Workshops that cut, coat and assemble large panels want one operator to take a panel off a flat stack, turn it upright and stand it in a rack. They have a pneumatic assist arm. What is missing is the tool at its end: a multi-cup vacuum lifting gripper, guided by hand and tilted under power.

We are a small firm and build each tool to order for one customer, so panel sizes must be resettable on site and spares easy to get. It is a middle-priced product. Our shop machines, saws, welds and bends sheet; subcontractors cast, mould, print, cut, grind and coat; stockists supply catalogue parts.

The arm offers compressed air only. Panels are dry, smooth and airtight; the hall is dusty, at 5 to 40 °C. Letting go must take both hands, and only once the arm reports the load set down. EN 13155 applies.

| Item | Target or limit |
|---|---|
| Volume | 40 a year |
| Panel | 50 kg; 650 × 1,450 to 1,250 × 1,700 mm |
| Panel edge beyond nearest cup centre | 350 mm at most |
| Tilt | 0 to 90°, 22°/s |
| Rack sill | 300 mm above floor; the tool must not touch the floor |
| Hold at lowest working vacuum | twice the weight, also upright with one cup open |
| Air failure, all cups sealed | panel held 5 min |
| Operator's hands | at least 850 mm from flange axis; grip takes 400 N |
| Arm flange to panel | 1,250 mm at most |
| Plan size, level | 1,700 × 1,500 mm at most |
| Mass | 110 kg at most |
| Air | 0.5 to 0.7 MPa |
| Arm flange | ISO 9409-1-125-6-M10, screws from above; air ports on 52 mm radius: supply 0°, load signal −60°, run 60°, release permit 120° |

The designer's answer:

**What the panel asks**

The panel weighs 50 × 9.81 = 490 N. Flat, it pulls straight on the cups. Upright, only friction holds it, and its weight also works against the tilt drive. Upright is therefore the sizing case for both grip and tilt.

**Decisions**

1. **Eight cups.** A 130 mm bellows cup is about 90 mm wide inside its fold. At −60 kPa it pulls π/4 × 90² × 0.06 = 380 N. With friction of 0.5, eight cups hold an upright panel 3.1 times over, and seven hold it 2.7 times. Six cups with one open would give 1.94, under the required two. A 1.7 mm jet in each cup's stem limits an open cup to about 22 l/min, so it can't empty the others while the air supply lasts.

2. **A ladder of slotted rails.** Two 1,200 mm spines lie 300 mm apart over four 1,000 mm crossbars, all 40 × 40 profile in aluminium 6063-T6. A welded frame of 40 × 40 × 3 steel tube would weigh about 22 kg against 12 kg, and would need its own cup slides. Here each cup's tab clamps anywhere along its bar with two M8 screws. Stop nuts limit the setting to 85 mm outward and 145 mm inward, so cup centres stand 440 to 900 mm apart across the panel. Along the panel the outer rows stay 1,160 mm apart.

3. **A pivot close above the frame.** The tilt axis is 274 mm above the cup lips. The upright panel asks 490 × 0.274 = 134 N m. The frame adds about 55 N m: 10 kg of cups with their tabs at 0.21 m, 15 kg of rails with their fittings at 0.14 m and 15 kg of plates at 0.09 m. Together that is 189 N m.

4. **Two air cylinders.** The arm has no electricity, which rules out a gearmotor. One cylinder on the centreline would run into the handle beam; one at the side would twist the frame. Two of 80 mm bore stand 266 mm apart, either side of the beam. At a regulated 0.4 MPa each pushes 5,027 × 0.4 = 2,010 N. The 140 mm crank starts 30° above level, and its lever is shortest at 90°, at 79 mm. Less 10% for seal friction, 2 × 2,010 × 0.079 × 0.9 = 285 N m, or 1.5 times the need. The swing uses 193 of the 200 mm stroke.

5. **A hard stop at each end.** At level the pistons rest on their rear caps, and the fork threads set the frame true. At 90° the bracket base meets an acetal bumper; both faces are 80 mm from the pivot. If someone turns the regulator up to 0.7 MPa, the bumper takes 2 × 3,520 × 0.079 / 0.096 = 5,800 N. Its flat ring of 880 mm² then sees 6.6 MPa.

6. **Checks in place of a brake.** Piloted check valves in the cylinder ports shut the air in when the lever is released or a tube comes off. A mechanical brake would hold harder, but adds mass and a second control. The price is some spring at part tilt.

7. **Pins and bearings.** The pivot is a 25 mm hardened pin in two greased bronze bushes, whose flanges take the side thrust. The crank pin is 20 mm. Its bushes sit in hubs on the cheeks, so each fork overhangs by 29 mm. At 3,520 N the pin bends at 3,520 × 29 / 785 = 130 MPa.

8. **A welded post of 60 × 60 × 4 tube.** The largest single load is both cylinders at 0.7 MPa pushing up on the hanger: 7,040 N × 0.121 m = 850 N m, or 57 MPa of bending in the post's plain section, plus 8 MPa of tension. The welds and drilled walls are weaker and still have to be worked out, fatigue included. The beam puts the near grip bar 970 mm from the flange axis. A load of 400 N there bends the beam's root by 400 × 0.94 = 376 N m, or 25 MPa. At the handlebar's outer end it bends one leg of the 25 × 2 tube by at most 400 × 0.21 = 84 N m, or 109 MPa. Each loop's legs stand 120 mm apart, which puts the far one 850 mm out; at 210 mm apart it would be only 760 mm out.

9. **Vacuum that outlasts the air.** A 5-litre reservoir behind a check valve, with cups and hoses, makes 6.5 l. No leak above 0.25 l/min is passed, so worn cups need changing sooner. In five minutes it raises the pressure by 0.25 × 5 / 6.5 × 101 = 19 kPa, from −60 to −41 kPa, which still holds an upright panel twice over. A leak of 0.6 l/min would raise it by 47 kPa and drop the panel. The vacuum switch behind the load signal and the warning unit are set to −75 kPa. With one cup open the rest still reach about −65 kPa, so at a setting of −60 kPa the arm would take up the panel. If a cup opens in mid-lift, the unit sounds and the panel must be set down at once. The unit has its own cells and works with or without air.

10. **Controls at the thumbs.** Two release buttons in series stand 283 mm apart, one for each thumb. That leaves 283 − 23 = 260 mm clear, as ISO 13851 asks; at 246 mm apart a wide hand might span both. They get air only through the arm's permit line. The stop button vents the tilt, the grip button and the arm's run line, but leaves the vacuum on.

**Making it, at 40 a year**

No casting or moulding tool pays at this volume, so shapes come from stock, plate and tube.

- Rails: sawn and anodised.
- Plates, cheeks, lugs and tabs: S235, laser-cut. Tenons and slots place the cheeks and lugs for welding.
- Post weldment: sawn tube with turned and milled ends. Bush seats, lug holes and flange face are finished after welding, because welding pulls them out of line.
- Pins: hardened shaft, ground and chromed.
- Stems, pivot bushes, hubs and bumper: turned.
- Manifold: 6061-T6 bar, milled and drilled.
- Control box: 2 mm DC01, laser-cut and bent.
- Bought: cups, cylinders, forks, valves, reservoir, fittings, corner brackets, slot nuts, end caps and crank bushes.

**Hoses**

A 10 mm vacuum hose runs down the post to a manifold on one spine. A 6 mm tube with an in-line filter goes to each cup, with slack for the whole setting. Two conduits on the beam carry the control lines.

**Assembly and service**

1. Weld, machine and coat the post. Press in its bushes; fit bumper, valve plate and valves.
2. Screw the control box's tray to the beam. Plumb the cover on the bench and screw it to the tray; it comes off later with no tube pulled.
3. Hang the cylinders.
4. Slide the nuts into the rails, join the spines with the adapter plate, and bolt the crossbars underneath. Add cups, end caps, manifold and tilt bracket.
5. Lift the frame to the post. Push in the pivot pin, then the crank pin with its R-clips.
6. Lay the tubes, try every cup at both stops, level the frame and test for leaks: with a panel gripped and the air off, the gauge may lose 19 kPa at most in five minutes.

**Check against the brief**

| Target | Verdict |
|---|---|
| Panel sizes | Met: the cups close up to about 572 × 1,292 mm over their edges |
| Edge beyond cup centre | Met: 270 mm at most on the largest panel |
| 50 kg through 90° | Met by calculation: 1.5 times the torque at the worst angle |
| 22°/s | To be tested; set at the throttles |
| Rack sill | Met: the bars reach 178 mm below the narrowest panel, 122 mm above the floor |
| Twice the weight, one cup open | 2.7 at −60 kPa; friction and vacuum to be tested, also that sealed cups reach −75 kPa and that one open cup prevents it |
| Five minutes without air | Met by calculation at the leak limit of 0.25 l/min, from −60 to −41 kPa; to be tested |
| Hands, grip load | Hands met: near grip bar 970 mm out, a loop's far leg 850 mm. Grip load: 109 MPa at most in the handlebar's tube, under half the 235 MPa at which S235 yields; the weld at its foot isn't shown yet and must be worked out |
| Flange to panel | Met: 1,106 mm |
| Plan size | Met: 1,520 × 1,292 mm, cups fully out |
| Mass | About 90 kg, an estimate; to be weighed |
| Air | Tilt needs 0.4 MPa, but the ejector is rated at 0.5 MPa, the lowest supply, with nothing left for losses on the way. Those are to be worked out, and its vacuum tested at that supply |
| Arm flange | Met: bolt circle, pilot, dowel and ports match |
| Dusty hall, 5 to 40 °C | Not shown: each cup's tube has a 10 micron filter and the main hose one of 30 micron, but their service interval and the bought parts' temperature ratings are to be checked |
| Letting go with both hands, load set down | Both hands: missed, as one of the two buttons in series could be tied down. Load set down: to be tested, by the arm's permit line |
| EN 13155 | To be tested |
| Middle price | Not costed |

**Weak spots**

- Shut-in air gives by some degrees when the load changes at part tilt. How many must be worked out and put to the buyer; a rod lock on each cylinder would cure it.
- The reserve counts on sealed cups. If the air fails with one cup open, the rest start at about −65 kPa, and 22 l/min lets in the 25 / 101 × 6.5 = 1.6 l that takes them to −40 kPa in about 4 s. This hazard stays open until each stem has a valve that shuts off an open cup by itself, tested with the air off.
- In mid-swing the widest panel's edge passes 682 mm below the pivot, 408 mm lower than when level, so the arm must lift before the tool tilts.
- One of the two release buttons could be tied down. Two-handed release is missed until that is put right, and must then be tested.
- On panels narrower than about 1,010 mm the bars stand out below the edge, so these can't be stood on the bare floor. The rack's sill must also end short of the bars, less than 90 mm behind the panel's face. The cups shorten under vacuum, so the true gap is to be measured with a panel gripped, and the buyer asked for the sill's depth.

**To do next**

The model that follows doesn't have these changes yet, and they hold up the release.

1. Replace the series link with a pneumatic two-hand valve, which answers only when both buttons are pressed together; feed them from the box's own air and let the permit gate the valve's outlet, or one tied down counts as pressed when the permit comes. The choice of valve and gate, their room in the control box and the tubes between them have still to be worked out.
2. Give each cup's stem a valve that shuts by itself when its cup is open. The choice of valve and its room in the stem have still to be worked out, and so has the load signal, which the leak of an open cup now holds back.

design.py (build123d, millimetres) builds the pieces and their assembly, and ends with product, the parts list, where each made piece names the folder of its shop programs. Its other words: bodies: what moves as one, the first standing still; joins: how the copies of a body hold; joints: a tree, each at 0 in the pose drawn; holds_by: the pair that keeps a setting, or hand, or load; stops: copies that meet at the end of a range; loops: pins that close a linkage; cables: drawn only; order: each copy with the way it comes from, and how far; show: about six seconds of the product at work; stands: false if it is held, hung or bolted down; mounted: what a wall, door or bench holds; part_of: the larger machine; in_place: wound, tied or threaded where it sits; carries: the load of its use; yearly: how many are made in a year; spec: the ratings, loads, sizes and flows of such a product; drives: what moves each axis; tools: tool points with their payload. Part 1 of 3:

FILE: design.py
"""Eight-cup tilting vacuum gripper for a pneumatic assist arm."""
from math import acos, atan2, cos, degrees, hypot, radians, sin, tan

from build123d import *


PX, NX, PY, NY, PZ, NZ = (1, 0, 0), (-1, 0, 0), (0, 1, 0), (0, -1, 0), (0, 0, 1), (0, 0, -1)
SIDES = (-1, 1)
ON_BASE = (Align.CENTER, Align.CENTER, Align.MIN)
HANGING = (Align.CENTER, Align.CENTER, Align.MAX)

# Threads: major diameter, pitch, tap drill. The G threads are ISO 228 pipe threads.
M4, M6 = (4, 0.7, 3.3), (6, 1, 5)
M8, M10, M12 = (8, 1.25, 6.8), (10, 1.5, 8.5), (12, 1.75, 10.2)
M16F, M20F, M22F = (16, 1.5, 14.5), (20, 1.5, 18.5), (22, 1.5, 20.5)
G18, G14, G38 = (9.73, 0.907, 8.8), (13.16, 1.337, 11.8), (16.66, 1.337, 15.25)
STUD_L = {G18: 6, G14: 8, G38: 10}
CLEAR = {3: 3.4, 4: 4.5, 6: 6.6, 8: 9, 10: 11, 12: 13.5, 16: 17}
CAP_HEAD = {4: (7, 3), 6: (10, 5), 8: (13, 6), 10: (16, 8), 12: (18, 10)}  # ISO 4762: head, key
BUTTON_HEAD = {3: (5.7, 1.65, 2), 4: (7.6, 2.2, 2.5), 6: (10.5, 3.3, 4)}  # ISO 7380: head, height, key
WASHER = {4: (4.3, 9, 0.8), 8: (8.4, 16, 1.6), 12: (13, 24, 2.5)}  # ISO 7089
SPRING_WASHER = (12.2, 21.1, 2.5)  # DIN 127 B, M12
CLINCH = {3: (4.2, 6.3, 1.5), 4: (5.4, 7.9, 2)}  # self-clinching nuts: shank, body, height
CLINCH_SHANK = 0.9
THIN_NUT = {16: (24, 8), 20: (30, 10)}  # ISO 4035

# Rails: 40 series profile, slot 8
RAIL, RAIL_R = 40, 2
SLOT_W, SLOT_LIP, SLOT_DEPTH = 8.2, 4, 12.5
SLOT_ROOM, SLOT_SIDE, SLOT_FLOOR, SLOT_R = 20.5, 4, 11.5, 0.5
RAIL_CORE, RAIL_VOID, RAIL_VOID_PITCH = 6.8, 5.8, 30.2
BAR_L, BAR_Y, BAR_Z = 1000, (-500, -220, 220, 500), 90
SPINE_L, SPINE_X = 1200, 150
SPINE_Z = BAR_Z + RAIL
FRAME_TOP = SPINE_Z + RAIL
CAP_T = 3
CAP_PEG, CAP_PEG_BORE, BARB, BARB_PITCH, BARB_PRESS = 10, 4, 0.4, 3, 0.1  # barbs of caps and plugs, drawn as pressed in
CORNER, CORNER_W, CORNER_T, CORNER_WEB = 40, 36, 5, 3
NUT_L, NUT_W, NUT_H, NUT_NECK_W, NUT_NECK_H = 20, 19.5, 7.3, 7.8, 3
STOP_SCREW_L = 12

# Cups
CUP_X, CUP_OUT = 365, 80
TAB_W, TAB_L, TAB_T, TAB_BACK, TAB_R = 70, 140, 10, 25, 2
TAB_PITCH, TAB_NUT_L = 40, 100  # the long nut guides a slack tab, so that it doesn't cock when pushed at the cup
CUP_INWARD = 145  # leaves the cup's tube room to bend up over the spine
STEM_AF, STEM_HEX, STEM_L = 24, 7, 39
STEM_NOSE, STEM_RELIEF, STEM_BORE, STEM_BORE_L, STEM_PORT, STEM_PORT_DRILL = 12, 3, 6, 34, 8, 11
STEM_JET = 1.7  # limits what an open cup draws to 22 l/min, so that the other seven keep -65 kPa
STEM_NECKS, STEM_LEAD = (14.4, 13.6), 1.2  # thread reliefs and lead-in
SEAL_D, SEAL_T, SEAL_BORE, SEAL_LIP = 23.8, 2, 18.8, (17.3, 2.5)  # bonded seal G3/8; its lip's bore and free height
CUP_DISC, CUP_CROWN, CUP_D, CUP_LIP, CUP_H = 70, 100, 130, 124, 60
CUP_FOLD, CUP_WALL, CUP_PLATE_T = 100, 4, 12
CUP_TOP = CUP_H
STEM_Z = CUP_TOP + SEAL_T
CUPS = [(s * CUP_X, y, 1 if y > 0 else -1) for y in BAR_Y for s in SIDES]  # x, crossbar, way that the tab points
CUP_HEADING = (100, 85, -6, -55, -52, 210, -55, 235)
ELBOW_H, ELBOW_REACH, ELBOW_WALL = 26, 21, 3.5
SOCKET, INSERTED = 14, 10  # depth of a push-in socket, and of the tube in it
STRAIGHT_H = 20
INLINE_D, INLINE_L = 12, 52

# Tilt bracket
PLATE_T, PLATE_R = 12, 5
ADAPTER, ADAPTER_SCREW_Y = 340, (-150, -50, 50, 150)
ADAPTER_WINDOW = (190, 230, 20)
BASE_W, BASE_L, BASE_SCREWS = 250, 340, (200, 300)
BASE_Z = FRAME_TOP + PLATE_T
BASE_TOP = BASE_Z + PLATE_T
CHEEK_GAP, CHEEK_FOOT, CHEEK_NOSE_R, CHEEK_SHOULDER_R = 160, 160, 40, 20
CHEEK_Y = (CHEEK_GAP + PLATE_T) / 2
TENON_W, TENON_H, TENON_X, TENON_PLAY = 30, 10, 45, 0.6
TENON_SLOT = (TENON_W + TENON_PLAY, PLATE_T + TENON_PLAY, 0.6)  # length, width, corner radius
TENON_AT = [(sx * TENON_X, sy * CHEEK_Y) for sx in SIDES for sy in SIDES]
PIVOT_H = 80
TILT = 90
PIVOT_Z = BASE_TOP + PIVOT_H
CRANK, CRANK_RISE = 140, 30
CRANK_X, CRANK_UP = -CRANK * cos(radians(CRANK_RISE)), CRANK * sin(radians(CRANK_RISE))
CRANK_Z = PIVOT_Z + CRANK_UP
PIN_PLAY, PIN_CHAMFER, EDGE, BOSS_EDGE, LEAD_IN = 0.05, 1, 0.5, 1, 1  # running clearance and lead-ins
PIVOT_D, PIVOT_THREAD, PIVOT_DRILL = 25, 24, 30
CHEEK_SPAN = CHEEK_GAP + 2 * PLATE_T
END_FLOAT = 1  # of the boss between the cheeks, and under the pin's near washer
PIVOT_L = CHEEK_SPAN + END_FLOAT
PIVOT_ENDS = (CHEEK_SPAN / 2 - PIVOT_L, CHEEK_SPAN / 2)
KEEPER_DROP = 18.5  # an M6 screw here keeps the pin from turning in the cheeks
END_WASHER_D, END_WASHER_T = 56, 4
BUSH_D, BUSH_L, BUSH_FLANGE_D, BUSH_FLANGE_T, BUSH_PRESS = 32, 30, 44, 6.5, 0.06  # the flange takes the thrust
BUSH_BORE = PIVOT_D + 0.05  # closes to the pin's nominal size when pressed in
NIPPLE_THREAD, NIPPLE_TAP = 5.5, 9
BOSS_D = 80
BOSS_L = CHEEK_GAP - 2 * BUSH_FLANGE_T - END_FLOAT
PIN_D, CRANK_PIN_L = 20, 360
CLIP_WIRE, CLIP_HOLE, CLIP_SPRING = 2.5, 3, 0.3
SPACER_D, SPACER_L, SPACER_SPIGOT, SPIGOT_PLAY = 40, 19, 30, 0.4  # a hub welded to each cheek
CRANK_BUSH_D, CRANK_BUSH_L, CRANK_BUSH_FLANGE, CRANK_BUSH_WALL, CRANK_BUSH_PRESS = 23, 15, 30, 1.5, 0.04  # ISO 3547 flanged bush in an H7 seat

# Cylinders: tie-rod type, bore 80, stroke 200, measured down from the rear pin
CYL_Y, CYL_BORE, ROD_D = 133, 80, 25
CYL_WALL, CYL_STROKE = 3.5, 200
CYL_CAP, CYL_CAP_T, CYL_NOSE_D, CYL_NOSE_L = 94, 33, 58, 21
TIE_PITCH, TIE_D = 70, 10
TIE_NUT_D, TIE_NUT_L = 15, 18
EYE_REACH, EYE_W, EYE_R, EYE_T = 48, 32, 20, 15
SPIGOT, PISTON_L, CUSHION_D, GUIDE_D, GUIDE_L = 6, 37, 32, 29, 24
BARREL_L = CYL_STROKE + PISTON_L + 2 * SPIGOT
BARREL_TOP = -EYE_REACH - CYL_CAP_T
BARREL_END = BARREL_TOP - BARREL_L
CYL_FACE = BARREL_END - CYL_CAP_T
NOSE_END = CYL_FACE - CYL_NOSE_L
PISTON_TOP = BARREL_TOP - SPIGOT
BARREL_RING, PISTON_SEAL, WEAR_BAND, ROD_SEAL = (76, 3.6), (68, 7), (76, 8), (35, 8)  # groove floor and width
O_RING_CORD, LIP_FLARE = 2.65, 0.8
ROD_NECK, NOSE_LIP = 18, 2
ROD_OUT = 67
ROD_THREAD, ROD_IN_FORK = 40, 22
ROD_END = CYL_FACE - ROD_OUT
FORK, FORK_SLOT, FORK_REACH, FORK_TOE, FORK_NECK_D, FORK_BLOCK = 40, 20.4, 80, 22, 36, 48  # ISO 8140, M20 x 1.5
CYL_L = FORK_REACH - ROD_IN_FORK - ROD_END
REAR_Z = CRANK_Z + CYL_L
R_CLIP_Y = CYL_Y + FORK / 2 + 2
THROTTLE_BODY, THROTTLE_X = (40, 34, 24), 4  # the valve in each port lies flat on the cap
THROTTLE_NEEDLE, THROTTLE_BLEED = (8, 10, 14), (-9, 7, 6)  # off the middle, across, long
THROTTLE_PORTS = {name: (THROTTLE_X + THROTTLE_BODY[0] / 2, y, z, PX, tube) for name, y, z, tube in (("line", 0, 23, 6), ("tap", 9, 13, 4), ("pilot", -9, 13, 4))}

# Post
TUBE, TUBE_R = 60, 6
TUBE_WALL = 4
FACE = TUBE / 2
POST_FOOT, SEAT_PLAY = 27, 1  # the post stands in a seat milled across the boss
POST_TOP, FLANGE_SEAT = 1090, 3  # the flange's underside, and the pocket in it that centres and clocks the post
BEAM_Z = 485
BEAM_END = -1000
BEAM_L, BEAM_TOP = -BEAM_END - TUBE / 2, BEAM_Z + TUBE / 2
BUMPER_D, BUMPER_UP, BUMPER_R = 50, 96, 6
BUMPER_L = PIVOT_H - TUBE / 2
BUMPER_BORE, BUMPER_WEB = 18, 20
INSERT_D, INSERT_HOLE, INSERT_THREAD, INSERT_DRILL = 16, 16.2, 14, 20  # the bumper's insert passes through one wall of the post and butts on the other
INSERT_L = TUBE - TUBE_WALL
LUG_W, LUG_H, LUG_GAP = 48, 45, 33
LUG_TENON, LUG_SLOT = (18, 3.5), (28.4, 12.4)  # each lug stands in a slot of the hanger tube
LUG_Y = [s * CYL_Y + side * (LUG_GAP + PLATE_T) / 2 for s in SIDES for side in SIDES]
HANGER_L, VENT_D = 360, 8
HANGER_Z = REAR_Z + LUG_H + TUBE / 2
ARM_L = -CRANK_X - TUBE
CIRCLIP = (19, 1.2, 1.3, 27)  # DIN 471 for 20: groove, thickness, groove width, outside
CIRCLIP_FREE = 18.5  # its bore before it is sprung on
REAR_PIN_GRIP = LUG_GAP + 2 * PLATE_T + 1.5
REAR_PIN_L = 70
# Wrist flange with the bolt circle, pilot and dowel of ISO 9409-1-125-6-M10. It is the tapped half: the six screws come down through the arm's flange, clear of the valves
FLANGE_D, FLANGE_T, FLANGE_PCD, FLANGE_PILOT, FLANGE_PILOT_H, FLANGE_DOWEL, FLANGE_VENT = 150, 16, 125, 80, 4, 10, 20
FLANGE_BOLTS, FLANGE_FIRST_BOLT, PILOT_PLAY = 6, 30, 0.04
PORT_X, SIGNAL_ANGLE, RUN_ANGLE, PERMIT_ANGLE = 52, -60, 60, 120
PORT_RING, PORT_SEAT_D, PORT_SEAT_DEPTH = (16, 1.8), 19.5, 1.4  # O-rings that the arm's flange squeezes by 22%
HANDLE_D, HANDLE_WALL, HANDLE_R, HANDLE_X, HANDLE_W, HANDLE_L = 25, 2, 50, -910, 480, 120  # one loop on each side of the beam, its far leg 850 from the flange axis
PLUG_T, PLUG_IN = 4, 15

# Manifold
MANIFOLD, MANIFOLD_L, MANIFOLD_Y = 30, 240, -338
MANIFOLD_FOOT, MANIFOLD_FOOT_T, MANIFOLD_SCREWS = 22, 5, 264
MANIFOLD_PORTS, MANIFOLD_PITCH, GALLERY_Z = 8, 28, 17
PORT_DEPTH, END_PORT_DEPTH = 10, 12
PORT_Y = [(MANIFOLD_PORTS - 1) / 2 * MANIFOLD_PITCH - k * MANIFOLD_PITCH for k in range(MANIFOLD_PORTS)]

# Conduits
CONDUIT_D, CONDUIT_PITCH, CONDUIT_GROOVE, CONDUIT_R = 21.2, 5, 1.2, 25
CONDUIT_BORE = 16.5
CONDUIT_Y = 15
CLIP_W, CLIP_L, CLIP_H, CLIP_FLOOR, CLIP_MOUTH = 28, 20, 17, 3.4, 17
CONDUIT_Z = BEAM_TOP + CLIP_H
CONDUIT_OFF = TUBE / 2 + CLIP_H
BEAM_CLIPS = [(-156, -CONDUIT_Y), (-513, -CONDUIT_Y), (-513, CONDUIT_Y)]
HOSE_X, HOSE_CLIP_Z, HOSE_TOP, HOSE_TAPE, HOSE_END = 7, 623, 655, 550, 505
REAR_CLIP_Z = 730
ZIP_W, ZIP_T, ZIP_HEAD, ZIP_R, ZIP_LEAN = 4.8, 1.3, 6, 12.5, 35
ZIP_ENDS = ((-160, -19, 622), (-156, 17, 617))
TUBE_TIE = (6, 3, 2.5, 1, 4)  # round two cup tubes: their pitch, inside radius, width, thickness, head
TUBE_TIES = [((8, -298, 228), (0.6, -0.8, -0.1)), ((54, -388, 213), (0.6, -0.8, -0.2))]  # place, and way of the tubes
GROMMET_HOLE, GROMMET_D, GROMMET_LIP, GROMMET_UP = 25, 29, 2, 8

# Valve plate, in y and z
VALVE_PLATE_Y, VALVE_PLATE_Z, VALVE_PLATE_T = (-190, 94), (745, 1035), 6
VALVE_PLATE_SCREWS = [(s * 18, z) for z in (757, 1024) for s in SIDES]
VALVE_X = TUBE / 2 + VALVE_PLATE_T
VALVE_H, COLLAR = 30, 8
PORT_H = PORT_X - VALVE_X
RISER_X, PASS_Y, PASS_Z = -15, -50, 835
TANK_Y, TANK_Z, TANK_D, TANK_L, TANK_R, TANK_WALL, TANK_BOSS = 176, 930, 160, 270, 20, 2.5, 8
TANK_PORT_Y, TANK_LUGS, TANK_LUG_Y, TANK_LUG_T = 30, (-90, 90), 82, 4
FEED_Z, FEED_KNOBS = 825, 32

# Control box, in x and y from its middle. It stands above the handlebars' far legs, 50 clear of the near ones that the operator holds
BOX_L, BOX_W, BOX_H, BOX_T, BOX_R = 130, 324, 100, 2, 2
BOX_X, BOX_TOP = -840, BOX_H + BOX_T
BOX_FLANGE_L, BOX_FLANGE_H, BOX_RELIEF, BOX_GAP = 76, 26, 3, 0.5
COVER_W, COVER_CORNER, RELIEF_Y = BOX_W - 2 * BOX_GAP, 3, BOX_W / 2 - BOX_T - BOX_R - 1
COVER_FLANGES = BOX_W - 0.4  # room for the coats inside the tray
BOX_SCREWS, COVER_SCREW_X, COVER_SCREW_Z, COVER_HOLE = (100, 36), 25, 85, 5
PANEL_HOLE, PANEL_VALVE, PANEL_NECK = 22.5, (30, 30, 36), 12
THUMB_Z, THUMB_Y = 32, {"Grip": -83, "Near release": -141.5, "Far release": 141.5, "Tilt": 75}  # the row on the operator's wall; 260 clear between the release buttons
TOP_AT = {"Stop": (-30, 0), "Brake": (-30, -50), "Regulator": (28, 98)}
GUARD_D, GUARD_H, LEVER_L, LEVER_BALL = 50, 28, 20, 14
GAUGE_AT, BRANCH_AT = (20, -90), (22, 10)
BRANCH, BRANCH_SCREWS, BRANCH_THREAD = (24, 70, 24), 50, 8
GAUGE_D, GAUGE_HOLE, GAUGE_FLANGE, GAUGE_PCD, GAUGE_DEPTH, GAUGE_RIM = 50, 50.5, 71, 62, 28, 8
PANEL_Z = BEAM_TOP + BOX_H


def at(origin, z=PZ, x=None):
    return Plane(origin, x_dir=x, z_dir=z).location


def polar(r, angle):
    return r * cos(radians(angle)), r * sin(radians(angle))


def on_plate(y, z):
    return at((VALVE_X, y, z), PX, PY)


def row(step, height=VALVE_H, **tubes):
    """Push-in ports at even steps across the top of a block."""
    first = (1 - len(tubes)) / 2
    return {name: ((first + k) * step[0], (first + k) * step[1], height, PZ, tube) for k, (name, tube) in enumerate(tubes.items())}


# Valves with push-in ports: place, size, screws, and for each port its x, y, z, way out and tube
# On the plate the ports face the fitter, and the tubes arch from one to the next, so that each goes in or comes out with all blocks screwed down.
VALVES = {
    "Distributor": (on_plate(-30, 998), (120, 24, VALVE_H), [(-54, 0), (54, 0)], row((16, 0), drop=4, switch=4, memory=4, box=6, grip=8, supply=10)),
    "Grip valve": (on_plate(10, 935), (100, 26, VALVE_H), [(-44, 0), (44, 0)], row((16, 0), set=4, B=4, P=8, A=8, reset=4)),
    "Ejector": (on_plate(54, 868), (24, 70, VALVE_H), [(0, -23), (0, 23)], row((0, 18), V=8, P=8)),
    "Release valve": (on_plate(0, 786), (76, 28, VALVE_H), [(-32, 0), (32, 0)], row((17, 0), cups=10, pilot=4, tank=10)),
    "Vacuum filter": (on_plate(-112, 772), (90, 40, VALVE_H), [(-38, -14), (38, 14)], {**row((56, 0), tap=4, out=10), "inlet": (15, -20, PORT_H, NY, 10)}),
    "Sense block": (on_plate(-135, 830), (90, 24, VALVE_H), [(-39, 0), (39, 0)], row((14, 0), warning=4, drop=4, filter=4, switch=4, gauge=4)),
    "Vacuum switch": (on_plate(-100, 895), (30, 66, VALVE_H), [(0, -26), (0, 26)], row((0, 14), sense=4, P=4, out=4)),
    "Drop switch": (on_plate(-140, 895), (30, 66, VALVE_H), [(0, -26), (0, 26)], row((0, 14), sense=4, P=4, out=4)),
    "Load memory": (on_plate(-115, 958), (78, 26, VALVE_H), [(-33, 0), (33, 0)], row((14, 0), reset=4, set=4, out=4, P=4)),
    "Warning unit": (on_plate(-142, 1007), (88, 48, VALVE_H), [(-38, 18), (38, -18)], {"sense": (-34, -14, VALVE_H, PZ, 4)}),
    "Feed throttle": (at((-FACE, 0, FEED_Z), NX, NY), (56, 50, VALVE_H), [(0, -16), (0, 16)],
                      {"A": (-8, -25, CLIP_H, NY, 6), "B": (-22, -25, CLIP_H, NY, 6), "A near": (28, 13, CLIP_H, PX, 6), "A far": (-28, 13, CLIP_H, NX, 6),
                       "B near": (28, -13, CLIP_H, PX, 6), "B far": (-28, -13, CLIP_H, NX, 6)}),
    "Branch block": (at((BOX_X + BRANCH_AT[0], BRANCH_AT[1], PANEL_Z), NZ, NX), BRANCH, [], row((0, 16), BRANCH[2], grip=4, brake=4, stop=6, tilt=6)),
}
PLATE_VALVES = list(VALVES)[:-2]

# Panel valves: place behind the panel, and the x and tube of each port on the back
PANEL_PLACES = {**{name: at((BOX_X - BOX_L / 2 + BOX_T, y, BEAM_TOP + THUMB_Z), NX, PY) for name, y in THUMB_Y.items()},
                **{name: at((BOX_X + x, y, PANEL_Z), PZ, PX) for name, (x, y) in TOP_AT.items()}}
PANEL_PORTS = {"Stop": [(-8, 6), (8, 6)], "Regulator": [(-8, 6), (8, 6)], "Tilt": [(-14, 6), (0, 6), (14, 6)]}
PANEL = {name: (place, PANEL_PORTS.get(name, [(-8, 4), (8, 4)])) for name, place in PANEL_PLACES.items()}


def valve_screws(name):
    place, size, holes, _ = VALVES[name]
    return [place * Location((x, y, size[2])) for x, y in holes]


def half_section(*points, plane=Plane.XZ):
    with BuildSketch(plane) as sketch:
        Polygon(*points, align=None)
    return sketch.sketch


def hexagon(af, z=0):
    with BuildSketch(Plane.XY.offset(z)) as sketch:
        RegularPolygon(af / 2, 6, major_radius=False)
    return sketch.sketch


def hex_corners(af, z0, z1):
    """The rings that a 30 degree chamfer takes off a hexagon's corners."""
    r, rise = af / 2, af / 10 * tan(radians(30))
    return [half_section((r, z), (1.2 * r, z), (1.2 * r, z + way * rise)) for z, way in ((z0, 1), (z1, -1))]


def bent(corners, radius):
    """A line through corners, each rounded: points with their directions."""
    points = [Vector(c) for c in corners]
    ways = [(b - a).normalized() for a, b in zip(points, points[1:])]
    out = [(points[0], ways[0])]
    for corner, a, b in zip(points[1:], ways, ways[1:]):
        half = radians(a.get_angle(b)) / 2
        if half > 1e-3:
            lead = radius * tan(half)
            middle = corner + (b - a).normalized() * (radius / cos(half) - radius)
            out += [(corner - a * lead, a), (middle, (a + b).normalized()), (corner + b * lead, b)]
    return out + [(points[-1], ways[-1])]


# ---- Standard parts

def cap_screw(d, length):
    head, key = CAP_HEAD[d]
    with BuildPart() as part:
        Cylinder(head / 2, d, align=ON_BASE)
        chamfer(part.edges().sort_by(Axis.Z)[-1], d / 12)
        Cylinder(d / 2, length, align=HANGING)
        chamfer(part.edges().sort_by(Axis.Z)[0], 0.5)
        extrude(hexagon(key, d), -0.55 * d, mode=Mode.SUBTRACT)
    return part.part


def button_screw(d, length):
    head, height, key = BUTTON_HEAD[d]
    with BuildPart() as part:
        with BuildSketch(Plane.XZ):
            with BuildLine():
                Polyline((0.7 * key, height), (0, height), (0, -length), (d / 2 - 0.4, -length), (d / 2, 0.4 - length), (d / 2, 0), (head / 2, 0), (head / 2, 0.15 * height))
                RadiusArc((head / 2, 0.15 * height), (0.7 * key, height), -0.6 * head)
            make_face()
        revolve(axis=Axis.Z)
        extrude(hexagon(key, height), -0.6 * height, mode=Mode.SUBTRACT)
    return part.part


def ring(bore, outside, height):
    with BuildPart() as part:
        Cylinder(outside / 2, height, align=ON_BASE)
        Hole(bore / 2)
    return part.part


def set_screw(d, length):
    with BuildPart() as part:
        Cylinder(d / 2, length, align=HANGING)
        chamfer(part.edges().sort_by(Axis.Z)[0], 0.6)
        extrude(hexagon(d / 2), -0.6 * d, mode=Mode.SUBTRACT)
    return part.part


def make_spring_washer():
    """Pressed flat under its screw."""
    with BuildPart() as part:
        add(ring(*SPRING_WASHER))
        Box(SPRING_WASHER[1], 1, SPRING_WASHER[2], align=(Align.MIN, Align.CENTER, Align.MIN), mode=Mode.SUBTRACT)
    return part.part


def clinch_nut(d):
    shank, body, height = CLINCH[d]
    with BuildPart() as part:
        Cylinder(body / 2, height, align=ON_BASE)
        Cylinder(shank / 2, CLINCH_SHANK, align=HANGING)
        Hole(d / 2)
    return part.part


def o_ring(bore, cord):
    with BuildPart() as part:
        Torus((bore + cord) / 2, cord / 2)
    return part.part


def make_grease_nipple():
    """DIN 71412 A, M6."""
    with BuildPart() as part:
        Cylinder(M6[0] / 2, NIPPLE_THREAD, align=HANGING)
        extrude(hexagon(7), 3)
        revolve(half_section((0, 3), (3, 3), (2.3, 6), (3.25, 7.5), (3.25, 8.5), (2, 10.5), (0, 10.5)), Axis.Z)
    return part.part


def thin_nut(d):
    af, height = THIN_NUT[d]
    with BuildPart() as part:
        extrude(hexagon(af), height)
        for corner in hex_corners(af, 0, height):
            revolve(corner, Axis.Z, mode=Mode.SUBTRACT)
        Hole(d / 2)
    return part.part


def slot_nut(d, length=NUT_L, holes=1):
    """Its origin lies on the rail's face."""
    with BuildPart() as part:
        w, knee, foot = NUT_W / 2, -SLOT_LIP - SLOT_SIDE + 0.5, NUT_W / 2 - (NUT_H - SLOT_SIDE + 0.5)
        section = half_section((-w, -SLOT_LIP), (-w, knee), (-foot, -SLOT_LIP - NUT_H), (foot, -SLOT_LIP - NUT_H), (w, knee), (w, -SLOT_LIP), plane=Plane.YZ)
        extrude(section, length / 2, both=True)
        with Locations((0, 0, -SLOT_LIP)):
            Box(length, NUT_NECK_W, NUT_NECK_H, align=ON_BASE)
        with GridLocations(TAB_PITCH, 0, holes, 1):
            Hole(d / 2)
    return part.part


def make_end_cap():
    with BuildPart() as part:
        with BuildSketch():
            RectangleRounded(RAIL, RAIL, RAIL_R)
        extrude(amount=CAP_T)
        chamfer(part.edges().group_by(Axis.Z)[-1], 0.6)
        crest = (RAIL_CORE + BARB_PRESS) / 2
        barbs = [p for z in range(BARB_PITCH - CAP_PEG, 0, BARB_PITCH) for p in ((crest - BARB, z - BARB_PITCH), (crest, z - BARB_PITCH / 2), (crest, z))]
        revolve(half_section((CAP_PEG_BORE / 2, 0), (CAP_PEG_BORE / 2, -CAP_PEG), *barbs, (crest - BARB, barbs[-1][1]), (crest - BARB, 0)), Axis.Z)
    return part.part


def make_corner_bracket():
    with BuildPart() as part:
        extrude(half_section((0, 0), (CORNER, 0), (CORNER, CORNER_T), (CORNER_T, CORNER), (0, CORNER)), CORNER_W / 2, both=True)
        with Locations((CORNER_T, 0, CORNER_T)):
            Box(CORNER, CORNER_W - 2 * CORNER_WEB, CORNER, align=(Align.MIN, Align.CENTER, Align.MIN), mode=Mode.SUBTRACT)
        with Locations(at((RAIL / 2, 0, 0)), at((0, 0, RAIL / 2), PX)):
            Hole(CLEAR[8] / 2, CORNER_T + 1)
    return part.part


def make_tube_plug():
    inner, corner = TUBE - 2 * TUBE_WALL, TUBE_R - TUBE_WALL
    with BuildPart() as part:
        with BuildSketch():
            RectangleRounded(TUBE, TUBE, TUBE_R)
        extrude(amount=PLUG_T)
        chamfer(part.edges().group_by(Axis.Z)[-1], 1.5)
        with BuildSketch():
            RectangleRounded(inner - 2, inner - 2, corner)
        extrude(amount=-PLUG_IN)
        with BuildSketch(*[Plane.XY.offset(-k * BARB_PITCH) for k in range(1, PLUG_IN // BARB_PITCH)]):
            RectangleRounded(inner + BARB_PRESS, inner + BARB_PRESS, corner + BARB_PRESS / 2)
        extrude(amount=-1.5)
        with BuildSketch():
            RectangleRounded(inner - 6, inner - 6, 1)
        extrude(amount=-PLUG_IN, mode=Mode.SUBTRACT)
    return part.part


def make_circlip():
    groove, thick, _, outside = CIRCLIP
    with BuildPart() as part:
        with BuildSketch():
            with Locations((-0.7, 0)):
                Circle(outside / 2 - 1.7)
            with Locations(*[(groove / 2 + 1.5, s * 3.4) for s in SIDES]):
                Circle(2.4)
                Circle(1, mode=Mode.SUBTRACT)
            Circle(CIRCLIP_FREE / 2, mode=Mode.SUBTRACT)
            Rectangle(outside, 2.4, align=(Align.MIN, Align.CENTER), mode=Mode.SUBTRACT)
        extrude(amount=thick)
    return part.part


def make_r_clip():
    """The straight leg lies along z, the other is sprung onto the pin."""
    hug, eye = (PIN_D + CLIP_WIRE) / 2 - CLIP_SPRING, 6
    with BuildPart() as part:
        with BuildLine(Plane.XZ) as wire:
            Line((0, -hug - 6), (0, hug + 8))
            ThreePointArc((0, hug + 8), (eye, hug + 8 + eye), (2 * eye, hug + 8))
            Spline((2 * eye, hug + 8), (8, hug + 1), polar(hug, 35), tangents=((0, -1), polar(1, -55)))
            ThreePointArc(polar(hug, 35), (hug, 0), polar(hug, -50))
            Spline(polar(hug, -50), (9, -hug - 6), tangents=(polar(1, -140), polar(1, -50)))
        with BuildSketch(Plane.XY.offset(-hug - 6)):
            Circle(CLIP_WIRE / 2)
        sweep(path=wire.line)
    return part.part


# ---- Cup frame

def rail_section():
    face = RAIL / 2
    half = [(face + 1, SLOT_W / 2), (face - SLOT_LIP, SLOT_W / 2), (face - SLOT_LIP, SLOT_ROOM / 2),
            (face - SLOT_LIP - SLOT_SIDE, SLOT_ROOM / 2), (face - SLOT_DEPTH, SLOT_FLOOR / 2)]
    with BuildSketch() as sketch:
        RectangleRounded(RAIL, RAIL, RAIL_R)
        with PolarLocations(0, 4):
            Polygon(*half, *[(x, -y) for x, y in reversed(half)], align=None, mode=Mode.SUBTRACT)
        fillet([v for v in sketch.vertices() if min(abs(v.X), abs(v.Y)) < SLOT_ROOM / 2 + 1], SLOT_R)
        Circle(RAIL_CORE / 2, mode=Mode.SUBTRACT)
        with GridLocations(RAIL_VOID_PITCH, RAIL_VOID_PITCH, 2, 2):
            RectangleRounded(RAIL_VOID, RAIL_VOID, 1, mode=Mode.SUBTRACT)
    return sketch.sketch


def rail(length):
    with BuildPart() as part:
        extrude(rail_section().moved(Location((0, 0, -length / 2))), length)
    return part.part


def make_crossbar():
    return rail(BAR_L)


def make_spine():
    return rail(SPINE_L)


def make_cup_tab():
    with BuildPart() as part:
        with BuildSketch():
            with Locations((0, TAB_L / 2 - TAB_BACK)):
                RectangleRounded(TAB_W, TAB_L, TAB_R)
        extrude(amount=TAB_T)
        with GridLocations(TAB_PITCH, 0, 2, 1):
            Hole(CLEAR[8] / 2)
        with Locations((0, CUP_OUT)):
            Hole(CLEAR[16] / 2)
    return part.part


def make_cup_stem():
    """G3/8 into the cup, M16 x 1.5 through the tab, G1/8 for the elbow, and a jet between bore and port."""
    nose, top, low, high, lead = G38[0] / 2, M16F[0] / 2, STEM_NECKS[0] / 2, STEM_NECKS[1] / 2, STEM_LEAD
    with BuildPart() as part:
        extrude(hexagon(STEM_AF), STEM_HEX)
        for corner in hex_corners(STEM_AF, 0, STEM_HEX):
            revolve(corner, Axis.Z, mode=Mode.SUBTRACT)
        revolve(half_section((0, -STEM_NOSE), (nose - lead, -STEM_NOSE), (nose, lead - STEM_NOSE), (nose, -STEM_RELIEF), (low, -STEM_RELIEF), (low, 0), (high, STEM_HEX),
                             (high, STEM_HEX + STEM_RELIEF), (top, STEM_HEX + STEM_RELIEF), (top, STEM_L - lead), (top - lead, STEM_L), (0, STEM_L)), Axis.Z)
        Hole(STEM_JET / 2)
        bore, deep = STEM_BORE / 2, STEM_BORE_L - STEM_NOSE
        revolve(half_section((0, -STEM_NOSE), (bore, -STEM_NOSE), (bore, deep), (0, deep + bore / tan(radians(59)))), Axis.Z, mode=Mode.SUBTRACT)
        revolve(half_section((0, STEM_L), (G18[0] / 2, STEM_L), (G18[0] / 2, STEM_L - STEM_PORT), (G18[2] / 2, STEM_L - STEM_PORT), (G18[2] / 2, STEM_L - STEM_PORT_DRILL),
                             (0, STEM_L - STEM_PORT_DRILL - G18[2] / 2 / tan(radians(59)))), Axis.Z, mode=Mode.SUBTRACT)
    return part.part


def make_stem_seal():
    """The rubber of a bonded seal, drawn free; a thin web centres it in the thread's relief."""
    web, lip, rim, high, middle = STEM_NECKS[0] / 2, SEAL_LIP[0] / 2, SEAL_BORE / 2, SEAL_LIP[1] / 2, SEAL_T / 2
    half = [(web, 0.2), (lip, 0.2), (lip, high), (rim - 0.4, high), (rim, middle)]
    with BuildPart() as part:
        revolve(half_section(*[(r, middle + z) for r, z in half], *[(r, middle - z) for r, z in reversed(half)]), Axis.Z)
    return part.part


def make_cup_plate():
    with BuildPart() as part:
        Cylinder(CUP_DISC / 2, CUP_PLATE_T, align=HANGING)
        chamfer(part.edges().sort_by(Axis.Z)[-1], 1)
        Hole(G38[0] / 2)
    return part.part


def make_cup():
    """Bellows cup of one and a half folds, vulcanised to its plate."""
    disc, crown, belly, fold, lip, w = CUP_DISC / 2, CUP_CROWN / 2, CUP_D / 2 + 1, CUP_FOLD / 2, CUP_LIP / 2, CUP_WALL
    with BuildPart() as part:
        with BuildSketch(Plane.XZ) as section:
            Polygon((disc, -CUP_PLATE_T), (crown - 2 * w, -CUP_PLATE_T), (crown - 2 * w, -19), (belly - 2 * w, -31), (fold - w - 1, -44), (lip - 2, -CUP_H), (lip, -CUP_H), (lip, 3 - CUP_H),
                    (fold + 2, -44), (belly, -34), (belly, -28), (crown - 2, -17), (crown, -14), (crown, -5), (disc, -3), align=None)
            fillet([v for v in section.vertices() if 4 - CUP_H < v.Y < -4 and v.X > crown - w - 2 and abs(v.Y + 14) > 0.1], 2)
        revolve(axis=Axis.Z)
    return part.part


def make_adapter_plate():
    with BuildPart() as part:
        with BuildSketch():
            RectangleRounded(ADAPTER, ADAPTER, PLATE_R)
            RectangleRounded(*ADAPTER_WINDOW, mode=Mode.SUBTRACT)
        extrude(amount=PLATE_T)
        chamfer(part.edges().filter_by(Plane.XY), EDGE)
        with Locations(*[(s * SPINE_X, y) for s in SIDES for y in ADAPTER_SCREW_Y]):
            Hole(CLEAR[8] / 2)
        with GridLocations(*BASE_SCREWS, 2, 2):
            Hole(M12[0] / 2)
    return part.part


def make_bracket_base():
    with BuildPart() as part:
        with BuildSketch():
            RectangleRounded(BASE_W, BASE_L, PLATE_R)
            with Locations(*TENON_AT):
                RectangleRounded(*TENON_SLOT, mode=Mode.SUBTRACT)
        extrude(amount=PLATE_T)
        chamfer(part.edges().filter_by(Plane.XY), EDGE)
        with GridLocations(*BASE_SCREWS, 2, 2):
            Hole(CLEAR[12] / 2)
    return part.part


def nose_tangent(point, side):
    """Where a line from point touches the cheek's round nose."""
    dx, dy = point[0] - CRANK_X, point[1] - CRANK_UP
    x, y = polar(CHEEK_NOSE_R, degrees(atan2(dy, dx) + side * acos(CHEEK_NOSE_R / hypot(dx, dy))))
    return CRANK_X + x, CRANK_UP + y


def make_cheek():
    """Its origin is the tilt pivot."""
    heel, toe, shoulder = (CHEEK_FOOT / 2, -PIVOT_H), (-CHEEK_FOOT / 2, -PIVOT_H), (CHEEK_FOOT / 2, 0)
    upper, lower = nose_tangent(shoulder, 1), nose_tangent(toe, -1)
    with BuildPart() as part:
        with BuildSketch() as outline:
            with BuildLine():
                Polyline(lower, toe, heel, shoulder, upper)
                ThreePointArc(upper, (CRANK_X - CHEEK_NOSE_R, CRANK_UP), lower)
            make_face()
            fillet(outline.vertices().sort_by_distance(shoulder)[0], CHEEK_SHOULDER_R)
            with Locations(*[(s * TENON_X, -PIVOT_H - TENON_H / 2) for s in SIDES]):
                Rectangle(TENON_W, TENON_H)
        extrude(amount=PLATE_T)
        with Locations((0, 0, PLATE_T)):
            CounterSinkHole(PIVOT_D / 2, PIVOT_D / 2 + LEAD_IN, counter_sink_angle=90)
        with Locations((CRANK_X, CRANK_UP)):
            Hole((SPACER_SPIGOT + SPIGOT_PLAY) / 2)
        with Locations((0, -KEEPER_DROP)):
            Hole(M6[0] / 2)
    return part.part


def make_manifold():
    """Along y, standing on z = 0. Ports G1/8, ends G1/4."""
    with BuildPart() as part:
        Box(MANIFOLD, MANIFOLD_L, MANIFOLD, align=ON_BASE)
        Box(MANIFOLD, MANIFOLD_L + 2 * MANIFOLD_FOOT, MANIFOLD_FOOT_T, align=ON_BASE)
        with GridLocations(0, MANIFOLD_SCREWS, 1, 2):
            Hole(CLEAR[6] / 2)
        with Locations(at((0, 0, GALLERY_Z), PY)):
            Cylinder(G14[2] / 2, MANIFOLD_L, mode=Mode.SUBTRACT)
        with Locations(*[at((0, s * MANIFOLD_L / 2, GALLERY_Z), (0, s, 0)) for s in SIDES]):
            Cylinder(G14[0] / 2, END_PORT_DEPTH, align=HANGING, mode=Mode.SUBTRACT)
        with Locations(*[(0, y, MANIFOLD) for y in PORT_Y]):
            Cylinder(G18[0] / 2, PORT_DEPTH, align=HANGING, mode=Mode.SUBTRACT)
    return part.part


# ---- Pins and bushes

def pin(d, length):
    with BuildPart() as part:
        Cylinder((d - PIN_PLAY) / 2, length)
        chamfer(part.edges().filter_by(GeomType.CIRCLE), PIN_CHAMFER)
    return part.part


def blind_thread(size, tapped, drilled):
    """Radius and depth along a tapped hole, down to the drill's point."""
    major, core = size[0] / 2, size[2] / 2
    return [(0, 0), (major, 0), (major, tapped), (core, tapped), (core, drilled), (0, drilled + core / tan(radians(59)))]


def make_pivot_pin():
    with BuildPart() as part:
        add(pin(PIVOT_D, PIVOT_L))
        for s in SIDES:
            revolve(half_section(*[(r, s * (PIVOT_L / 2 - depth)) for r, depth in blind_thread(M10, PIVOT_THREAD, PIVOT_DRILL)]), Axis.Z, mode=Mode.SUBTRACT)
    return part.part


def make_crank_pin():
    with BuildPart() as part:
        add(pin(PIN_D, CRANK_PIN_L))
        with Locations(*[at((0, 0, s * R_CLIP_Y), PX) for s in SIDES]):
            Hole(CLIP_HOLE / 2)
    return part.part


def make_rear_pin():
    groove, _, width, _ = CIRCLIP
    with BuildPart() as part:
        add(pin(PIN_D, REAR_PIN_L))
        for s in SIDES:
            near, far = s * REAR_PIN_GRIP / 2, s * (REAR_PIN_GRIP / 2 + width)
            revolve(half_section((groove / 2, near), (PIN_D, near), (PIN_D, far), (groove / 2, far)), Axis.Z, mode=Mode.SUBTRACT)
    return part.part


def make_pivot_bush():
    """The flange stands on z = 0; the chamfer on its rim leads the cheek in."""
    with BuildPart() as part:
        Cylinder(BUSH_FLANGE_D / 2, BUSH_FLANGE_T, align=ON_BASE)
        Cylinder((BUSH_D + BUSH_PRESS) / 2, BUSH_L, align=HANGING)
        chamfer(part.edges().sort_by(Axis.Z)[-1], LEAD_IN)
        chamfer(part.edges().sort_by(Axis.Z)[0], EDGE)
        Hole(BUSH_BORE / 2)
        chamfer(part.edges().filter_by(GeomType.CIRCLE).sort_by(SortBy.RADIUS)[:2], EDGE)
    return part.part


def make_fork_spacer():
    """Its shoulder, z = 0, lies on the cheek; it carries the crank pin's bush close to the fork."""
    with BuildPart() as part:
        Cylinder(SPACER_D / 2, SPACER_L, align=ON_BASE)
        Cylinder(SPACER_SPIGOT / 2, PLATE_T, align=HANGING)
        Hole(CRANK_BUSH_D / 2)
        rims = part.edges().filter_by(GeomType.CIRCLE).group_by(Axis.Z)
        chamfer(rims[0] + rims[-1], EDGE)
    return part.part


def make_crank_bush():
    """The flange stands on z = 0."""
    with BuildPart() as part:
        Cylinder(CRANK_BUSH_FLANGE / 2, CRANK_BUSH_WALL, align=ON_BASE)
        Cylinder((CRANK_BUSH_D + CRANK_BUSH_PRESS) / 2, CRANK_BUSH_L, align=HANGING)
        Hole(PIN_D / 2)
        rims = part.edges().filter_by(GeomType.CIRCLE).group_by(Axis.Z)
        chamfer(rims[0] + rims[-1], EDGE)
    return part.part


def make_pivot_washer():
    return ring(CLEAR[10], END_WASHER_D, END_WASHER_T)


def make_pivot_keeper():
    """The far end washer: its second hole takes the screw that holds it to the cheek."""
    with BuildPart() as part:
        add(make_pivot_washer())
        with Locations((0, KEEPER_DROP)):
            Hole(CLEAR[6] / 2)
    return part.part


def make_bumper_insert():
    """Hangs from z = 0, where its chamfer takes the weld."""
    with BuildPart() as part:
        Cylinder(INSERT_D / 2, INSERT_L, align=HANGING)
        chamfer(part.edges().filter_by(GeomType.CIRCLE), PIN_CHAMFER)
        revolve(half_section(*[(r, -depth) for r, depth in blind_thread(M8, INSERT_THREAD, INSERT_DRILL)]), Axis.Z, mode=Mode.SUBTRACT)
    return part.part


def make_bumper():
    with BuildPart() as part:
        Cylinder(BUMPER_D / 2, BUMPER_L, align=ON_BASE)
        fillet(part.edges().sort_by(Axis.Z)[-1], BUMPER_R)
        with Locations((0, 0, BUMPER_L)):
            CounterBoreHole(CLEAR[8] / 2, BUMPER_BORE / 2, BUMPER_L - BUMPER_WEB)
    return part.part


# ---- Post

def tube_section(z=0):
    with BuildSketch(Plane.XY.offset(z)) as sketch:
        RectangleRounded(TUBE, TUBE, TUBE_R)
        RectangleRounded(TUBE - 2 * TUBE_WALL, TUBE - 2 * TUBE_WALL, TUBE_R - TUBE_WALL, mode=Mode.SUBTRACT)
    return sketch.sketch


# Holes in one wall of a tube: place, way out, thread or diameter. An M4 thread engages one diameter in the wall.
POST_HOLES = [((FACE, 0, BUMPER_UP), PX, (INSERT_HOLE,)), ((HOSE_X, -FACE, HOSE_CLIP_Z - PIVOT_Z), NY, M4), ((-FACE, CONDUIT_Y, REAR_CLIP_Z - PIVOT_Z), NX, M4),
              *[((FACE, y, z - PIVOT_Z), PX, M4) for y, z in VALVE_PLATE_SCREWS],
              *[((-FACE, 0, FEED_Z + z - PIVOT_Z), NX, M4) for _, z in VALVES["Feed throttle"][2]]]
BOX_SCREW_AT = [(sx * BOX_SCREWS[0] / 2, sy * BOX_SCREWS[1] / 2) for sx in SIDES for sy in SIDES]
BEAM_HOLES = [*[((FACE, y, -x - FACE), PX, M4) for x, y in BEAM_CLIPS],
              *[((FACE, y, -BOX_X - x - FACE), PX, M4) for x, y in BOX_SCREW_AT],
              *[((0, s * FACE, end * HANDLE_L / 2 - HANDLE_X - FACE), (0, s, 0), (VENT_D,)) for s in SIDES for end in SIDES]]
ARM_HOLES = [((-FACE, 0, ARM_L / 2), NX, (VENT_D,))]


def drilled_tube(start, end, holes):
    with BuildPart() as part:
        extrude(tube_section(start), end - start)
        for place, way, size in holes:
            with Locations(at(place, way)):
                Hole(size[0] / 2, TUBE_WALL + 1)
    return part.part


def make_post():
    """Its origin is the tilt pivot."""
    return drilled_tube(POST_FOOT, POST_TOP + FLANGE_SEAT - PIVOT_Z, POST_HOLES)


def make_beam():
    """Along z from the post; +x is its top."""
    return drilled_tube(0, BEAM_L, BEAM_HOLES)


def make_hanger_arm():
    return drilled_tube(0, ARM_L, ARM_HOLES)


def make_hanger_tube():
    """Along z; +y is its underside."""
    with BuildPart() as part:
        extrude(tube_section(-HANGER_L / 2), HANGER_L)
        with BuildSketch(*[Plane((0, FACE, y), x_dir=PX, z_dir=PY) for y in LUG_Y]):
            SlotOverall(*LUG_SLOT)
        extrude(amount=-TUBE_WALL, mode=Mode.SUBTRACT)
    return part.part


def make_lug():
    with BuildPart() as part:
        with BuildSketch():
            Circle(LUG_W / 2)
            Rectangle(LUG_W, LUG_H, align=(Align.CENTER, Align.MIN))
            Rectangle(LUG_TENON[0], LUG_H + LUG_TENON[1], align=(Align.CENTER, Align.MIN))
        extrude(amount=PLATE_T)
        with Locations((0, 0, PLATE_T)):
            CounterSinkHole(PIN_D / 2, PIN_D / 2 + LEAD_IN, counter_sink_angle=90)
    return part.part


def make_pivot_boss():
    with BuildPart() as part:
        Cylinder(BOSS_D / 2, BOSS_L)
        Hole(BUSH_D / 2)
        chamfer(part.edges().filter_by(GeomType.CIRCLE), BOSS_EDGE)
        with Locations((POST_FOOT, 0, 0)):
            Box(BOSS_D, BOSS_D, TUBE + SEAT_PLAY, align=(Align.MIN, Align.CENTER, Align.CENTER), mode=Mode.SUBTRACT)
        with Locations(at((0, -BOSS_D / 2, 0), NY)):
            CounterBoreHole(M6[2] / 2, M6[0] / 2, NIPPLE_TAP, BOSS_D / 2)
    return part.part


FLANGE_BOLT_AT = [polar(FLANGE_PCD / 2, FLANGE_FIRST_BOLT + k * 360 / FLANGE_BOLTS) for k in range(FLANGE_BOLTS)]
FLANGE_DOWEL_AT = polar(FLANGE_PCD / 2, 180)
FLANGE_PORTS = [(polar(PORT_X, 0), G14), *[(polar(PORT_X, angle), G18) for angle in (SIGNAL_ANGLE, RUN_ANGLE, PERMIT_ANGLE)]]


def make_wrist_flange():
    """The supply (G1/4) and three signals (G1/8) pass through it, each sealed against the arm by an O-ring."""
    with BuildPart() as part:
        Cylinder(FLANGE_D / 2, FLANGE_T, align=ON_BASE)
        chamfer(part.edges().filter_by(GeomType.CIRCLE), BOSS_EDGE)
        Cylinder((FLANGE_PILOT - PILOT_PLAY) / 2, FLANGE_T + FLANGE_PILOT_H, align=ON_BASE)
        chamfer(part.edges().sort_by(Axis.Z)[-1], BOSS_EDGE)
        with Locations((0, 0, FLANGE_T + FLANGE_PILOT_H)):
            CounterSinkHole(FLANGE_VENT / 2, FLANGE_VENT / 2 + EDGE, counter_sink_angle=90)
        with BuildSketch():
            RectangleRounded(TUBE + SEAT_PLAY, TUBE + SEAT_PLAY, TUBE_R + SEAT_PLAY / 2)
        extrude(amount=FLANGE_SEAT, mode=Mode.SUBTRACT)
        for places, d in ((FLANGE_BOLT_AT, M10[0]), ([FLANGE_DOWEL_AT], FLANGE_DOWEL)):
            with Locations(*[at((*place, z), way) for place in places for z, way in ((FLANGE_T, PZ), (0, NZ))]):
                CounterSinkHole(d / 2, d / 2 + EDGE, counter_sink_angle=90)
        for place, size in FLANGE_PORTS:
            with Locations((*place, FLANGE_T)):
                Hole(PORT_SEAT_D / 2, PORT_SEAT_DEPTH)
                with Locations((0, 0, -PORT_SEAT_DEPTH)):
                    CounterSinkHole(size[0] / 2, size[0] / 2 + EDGE, counter_sink_angle=90)
    return part.part


def make_handlebar():
    w, half = HANDLE_W / 2, HANDLE_L / 2
    with BuildPart() as part:
        with BuildLine() as centre:
            FilletPolyline((half, FACE), (half, w), (-half, w), (-half, FACE), radius=HANDLE_R)
        with BuildSketch(Plane((half, FACE, 0), z_dir=PY)):
            Circle(HANDLE_D / 2)
            Circle(HANDLE_D / 2 - HANDLE_WALL, mode=Mode.SUBTRACT)
        sweep(path=centre.line)
    return part.part


# Holes of the valve plate, whose x and y are the product's y and z
VALVE_TAPS = [(p.position.Y, p.position.Z, M4) for name in PLATE_VALVES for p in valve_screws(name)] + [(TANK_LUG_Y, TANK_Z + z, M6) for z in TANK_LUGS]


def make_valve_plate():
    (y0, y1), (z0, z1) = VALVE_PLATE_Y, VALVE_PLATE_Z
    with BuildPart() as part:
        with BuildSketch():
            with Locations(((y0 + y1) / 2, (z1 - z0) / 2)):
                RectangleRounded(y1 - y0, z1 - z0, PLATE_R)
        extrude(amount=VALVE_PLATE_T)
        with Locations(*[(y, z - z0) for y, z in VALVE_PLATE_SCREWS]):
            Hole(CLEAR[4] / 2)
        with Locations((PASS_Y, PASS_Z - z0)):
            Hole(GROMMET_HOLE / 2)
        for y, z, thread in VALVE_TAPS:
            with Locations((y, z - z0)):
                Hole(thread[0] / 2)
    return part.part


def channel(plane, width, height, up):
    """A bent U of box sheet, by its outside sizes: its web lies on the plane's x axis, its legs point up (1) or down (-1)."""
    with BuildSketch(plane) as sketch:
        with Locations((0, up * height)):
            RectangleRounded(width, 2 * height, BOX_R + BOX_T)
            RectangleRounded(width - 2 * BOX_T, 2 * (height - BOX_T), BOX_R, mode=Mode.SUBTRACT)
        with Locations((0, up * 2 * height)):
            Rectangle(2 * width, 2 * height, mode=Mode.SUBTRACT)
    return sketch.sketch


COVER_SCREW_AT = [(x, s) for s in SIDES for x in (-COVER_SCREW_X, COVER_SCREW_X)]
COVER_NUTS = [at((x, s * (COVER_FLANGES / 2 - BOX_T), COVER_SCREW_Z), (0, -s, 0)) for x, s in COVER_SCREW_AT]
GAUGE_SCREW_AT = [polar(GAUGE_PCD / 2, 120 * k) for k in range(3)]
BRANCH_SCREW_AT = [(BRANCH_AT[0], BRANCH_AT[1] + s * BRANCH_SCREWS / 2) for s in SIDES]


def make_box_tray():
    """Floor and both sides; it carries no valve and no tube."""
    with BuildPart() as part:
        extrude(channel(Plane.YZ, BOX_W + 2 * BOX_T, BOX_TOP, 1), BOX_L / 2, both=True)
        with Locations(*BOX_SCREW_AT):
            Hole(COVER_HOLE / 2)
        with Locations(*[at((s * COVER_SCREW_X, 0, COVER_SCREW_Z), PY) for s in SIDES]):
            Hole(COVER_HOLE / 2)
    return part.part

def make_box_cover():
    """The operator's wall, the top and the rear wall, with every valve and both conduits on them. Its origin is that of the tray."""
    with BuildPart() as part:
        extrude(channel(Plane.XZ.shift_origin((0, 0, BOX_TOP)), BOX_L, BOX_H, -1), COVER_W / 2, both=True)
        fillet(part.edges().filter_by(Axis.X).group_by(Axis.Z)[0], COVER_CORNER)
        with Locations(*[(0, s * (RELIEF_Y + 5), BOX_TOP) for s in SIDES]):
            Box(BOX_FLANGE_L + 2 * BOX_RELIEF, 10, 2 * BOX_T, mode=Mode.SUBTRACT)
        extrude(channel(Plane.YZ.shift_origin((0, 0, BOX_TOP)), COVER_FLANGES, BOX_FLANGE_H, -1), BOX_FLANGE_L / 2, both=True)
        with Locations(*TOP_AT.values()):
            Hole(PANEL_HOLE / 2)
        with Locations(*BRANCH_SCREW_AT):
            Hole(COVER_HOLE / 2)
        with Locations(GAUGE_AT):
            Hole(GAUGE_HOLE / 2)
            with Locations(*GAUGE_SCREW_AT):
                Hole(CLINCH[3][0] / 2)
        with Locations(*[at((-BOX_L / 2, y, THUMB_Z), NX) for y in THUMB_Y.values()]):
            Hole(PANEL_HOLE / 2, BOX_T)
        with Locations(*[at((BOX_L / 2, s * CONDUIT_Y, CLIP_H + GROMMET_UP), PX) for s in SIDES]):
            Hole(GROMMET_HOLE / 2, BOX_T)
        with Locations(*COVER_NUTS):
            Hole(CLINCH[4][0] / 2, BOX_T)
    return part.part


# ---- Cylinder: all its parts have the rear pin as origin, and the ports face +y

CYL_PORT_Z = (-EYE_REACH - CYL_CAP_T / 2, CYL_FACE + CYL_CAP_T / 2)
TIE_AT = [(sx * TIE_PITCH / 2, sy * TIE_PITCH / 2) for sx in SIDES for sy in SIDES]


def cylinder_cap(outer, inward):
    """A square cap whose outer face is at z = outer, with spigot, ring groove, cushion room, port and tie-rod seats."""
    inner = outer + inward * CYL_CAP_T
    with BuildPart() as part:
        with BuildSketch(Plane.XY.offset(outer)):
            RectangleRounded(CYL_CAP, CYL_CAP, 6)
        extrude(amount=inward * CYL_CAP_T)
        with Locations(at((0, 0, inner), (0, 0, inward))):
            Cylinder(CYL_BORE / 2, SPIGOT, align=ON_BASE)
            with Locations((0, 0, (SPIGOT - BARREL_RING[1]) / 2)):
                add(ring(BARREL_RING[0], CYL_BORE + 1, BARREL_RING[1]), mode=Mode.SUBTRACT)
            with Locations((0, 0, SPIGOT)):
                Cylinder(CUSHION_D / 2, SPIGOT + CYL_CAP_T / 2 + 4, align=HANGING, mode=Mode.SUBTRACT)
        with Locations(*[at((x, y, outer), (0, 0, -inward)) for x, y in TIE_AT]):
            CounterBoreHole(TIE_D / 2, TIE_NUT_D / 2, TIE_NUT_L)
        with Locations(at((0, CYL_CAP / 2, (outer + inner) / 2), PY)):
            Cylinder(G38[0] / 2, 13, align=HANGING, mode=Mode.SUBTRACT)
            Cylinder(3.5, CYL_CAP / 2, align=HANGING, mode=Mode.SUBTRACT)
    return part.part


def make_rear_cap():
    return cylinder_cap(-EYE_REACH, -1)


def make_front_cap():
    with BuildPart() as part:
        add(cylinder_cap(CYL_FACE, 1))
        with Locations((0, 0, CYL_FACE)):
            Cylinder(CYL_NOSE_D / 2, CYL_NOSE_L, align=HANGING)
        chamfer(part.edges().sort_by(Axis.Z)[0], 1.5)
        Hole(GUIDE_D / 2, CYL_L)
        with Locations((0, 0, NOSE_END + NOSE_LIP)):
            Cylinder(ROD_SEAL[0] / 2, ROD_SEAL[1], align=ON_BASE, mode=Mode.SUBTRACT)
    return part.part


def make_tie_rod():
    """With a sleeve nut at each end; the rear one takes the eye's screw."""
    with BuildPart() as part:
        with Locations((0, 0, -EYE_REACH)):
            Cylinder(TIE_D / 2, -EYE_REACH - CYL_FACE, align=HANGING)
            Cylinder(TIE_NUT_D / 2, TIE_NUT_L, align=HANGING)
            Cylinder(M10[0] / 2, TIE_NUT_L - 3, align=HANGING, mode=Mode.SUBTRACT)
        with Locations((0, 0, CYL_FACE)):
            Cylinder(TIE_NUT_D / 2, TIE_NUT_L, align=ON_BASE)
        extrude(hexagon(8, CYL_FACE), 6, mode=Mode.SUBTRACT)
    return part.part


def make_rear_eye():
    with BuildPart() as part:
        with BuildSketch(Plane.XY.offset(-EYE_REACH)):
            RectangleRounded(CYL_CAP, CYL_CAP, 6)
        extrude(amount=EYE_T)
        with Locations(*TIE_AT):
            Hole(CLEAR[10] / 2, 2 * EYE_REACH)
        with BuildSketch(Plane.XZ):
            Circle(EYE_R)
            Rectangle(2 * EYE_R, EYE_REACH, align=(Align.CENTER, Align.MAX))
            Circle(PIN_D / 2, mode=Mode.SUBTRACT)
        extrude(amount=EYE_W / 2, both=True)
        chamfer(part.edges().filter_by(GeomType.CIRCLE).filter_by_position(Axis.Z, -PIN_D, EYE_R), LEAD_IN)
    return part.part


PISTON_GROOVES = [(PISTON_SEAL, PISTON_TOP - 4 - PISTON_SEAL[1]), (PISTON_SEAL, PISTON_TOP - PISTON_L + 4), (WEAR_BAND, PISTON_TOP - (PISTON_L + WEAR_BAND[1]) / 2)]


def lip_seal(groove, running_d):
    """A U-cup about z = 0, open upward; its lip is drawn free, flared into the face that it runs on."""
    floor, face, top = groove[0] / 2, running_d / 2, groove[1] / 2
    out, depth = (1 if face > floor else -1), face - floor
    with BuildPart() as part:
        revolve(half_section((floor, -top), (face - out * LIP_FLARE / 2, -top), (face + out * LIP_FLARE, top - 1), (face, top), (floor + 0.7 * depth, top),
                             (floor + 0.5 * depth, 0), (floor + 0.3 * depth, top), (floor, top)), Axis.Z)
    return part.part


def make_piston():
    with BuildPart() as part:
        with Locations((0, 0, PISTON_TOP)):
            Cylinder(CYL_BORE / 2 - 0.5, PISTON_L, align=HANGING)
        for (floor, width), z in PISTON_GROOVES:
            with Locations((0, 0, z)):
                add(ring(floor, CYL_BORE, width), mode=Mode.SUBTRACT)
        Hole(ROD_NECK / 2, CYL_L)
    return part.part


def make_piston_rod():
    """With the cushion nut that holds the piston, spanner flats, and M20 x 1.5 for the fork."""
    rod, neck, nut, end, under = ROD_D / 2 - 0.02, ROD_NECK / 2, CUSHION_D / 2 - 2, M20F[0] / 2, PISTON_TOP - PISTON_L
    with BuildPart() as part:
        revolve(half_section((0, ROD_END), (end - 1, ROD_END), (end, ROD_END + 1), (end, ROD_END + ROD_THREAD), (rod, ROD_END + ROD_THREAD), (rod, under), (neck, under),
                             (neck, PISTON_TOP), (nut, PISTON_TOP), (nut, PISTON_TOP + 14), (nut - 2, PISTON_TOP + 18), (0, PISTON_TOP + 18)), Axis.Z)
        with Locations(*[(s * (11 + 5), 0, ROD_END + ROD_THREAD) for s in SIDES]):
            Box(10, ROD_D, 5, align=ON_BASE, mode=Mode.SUBTRACT)
    return part.part
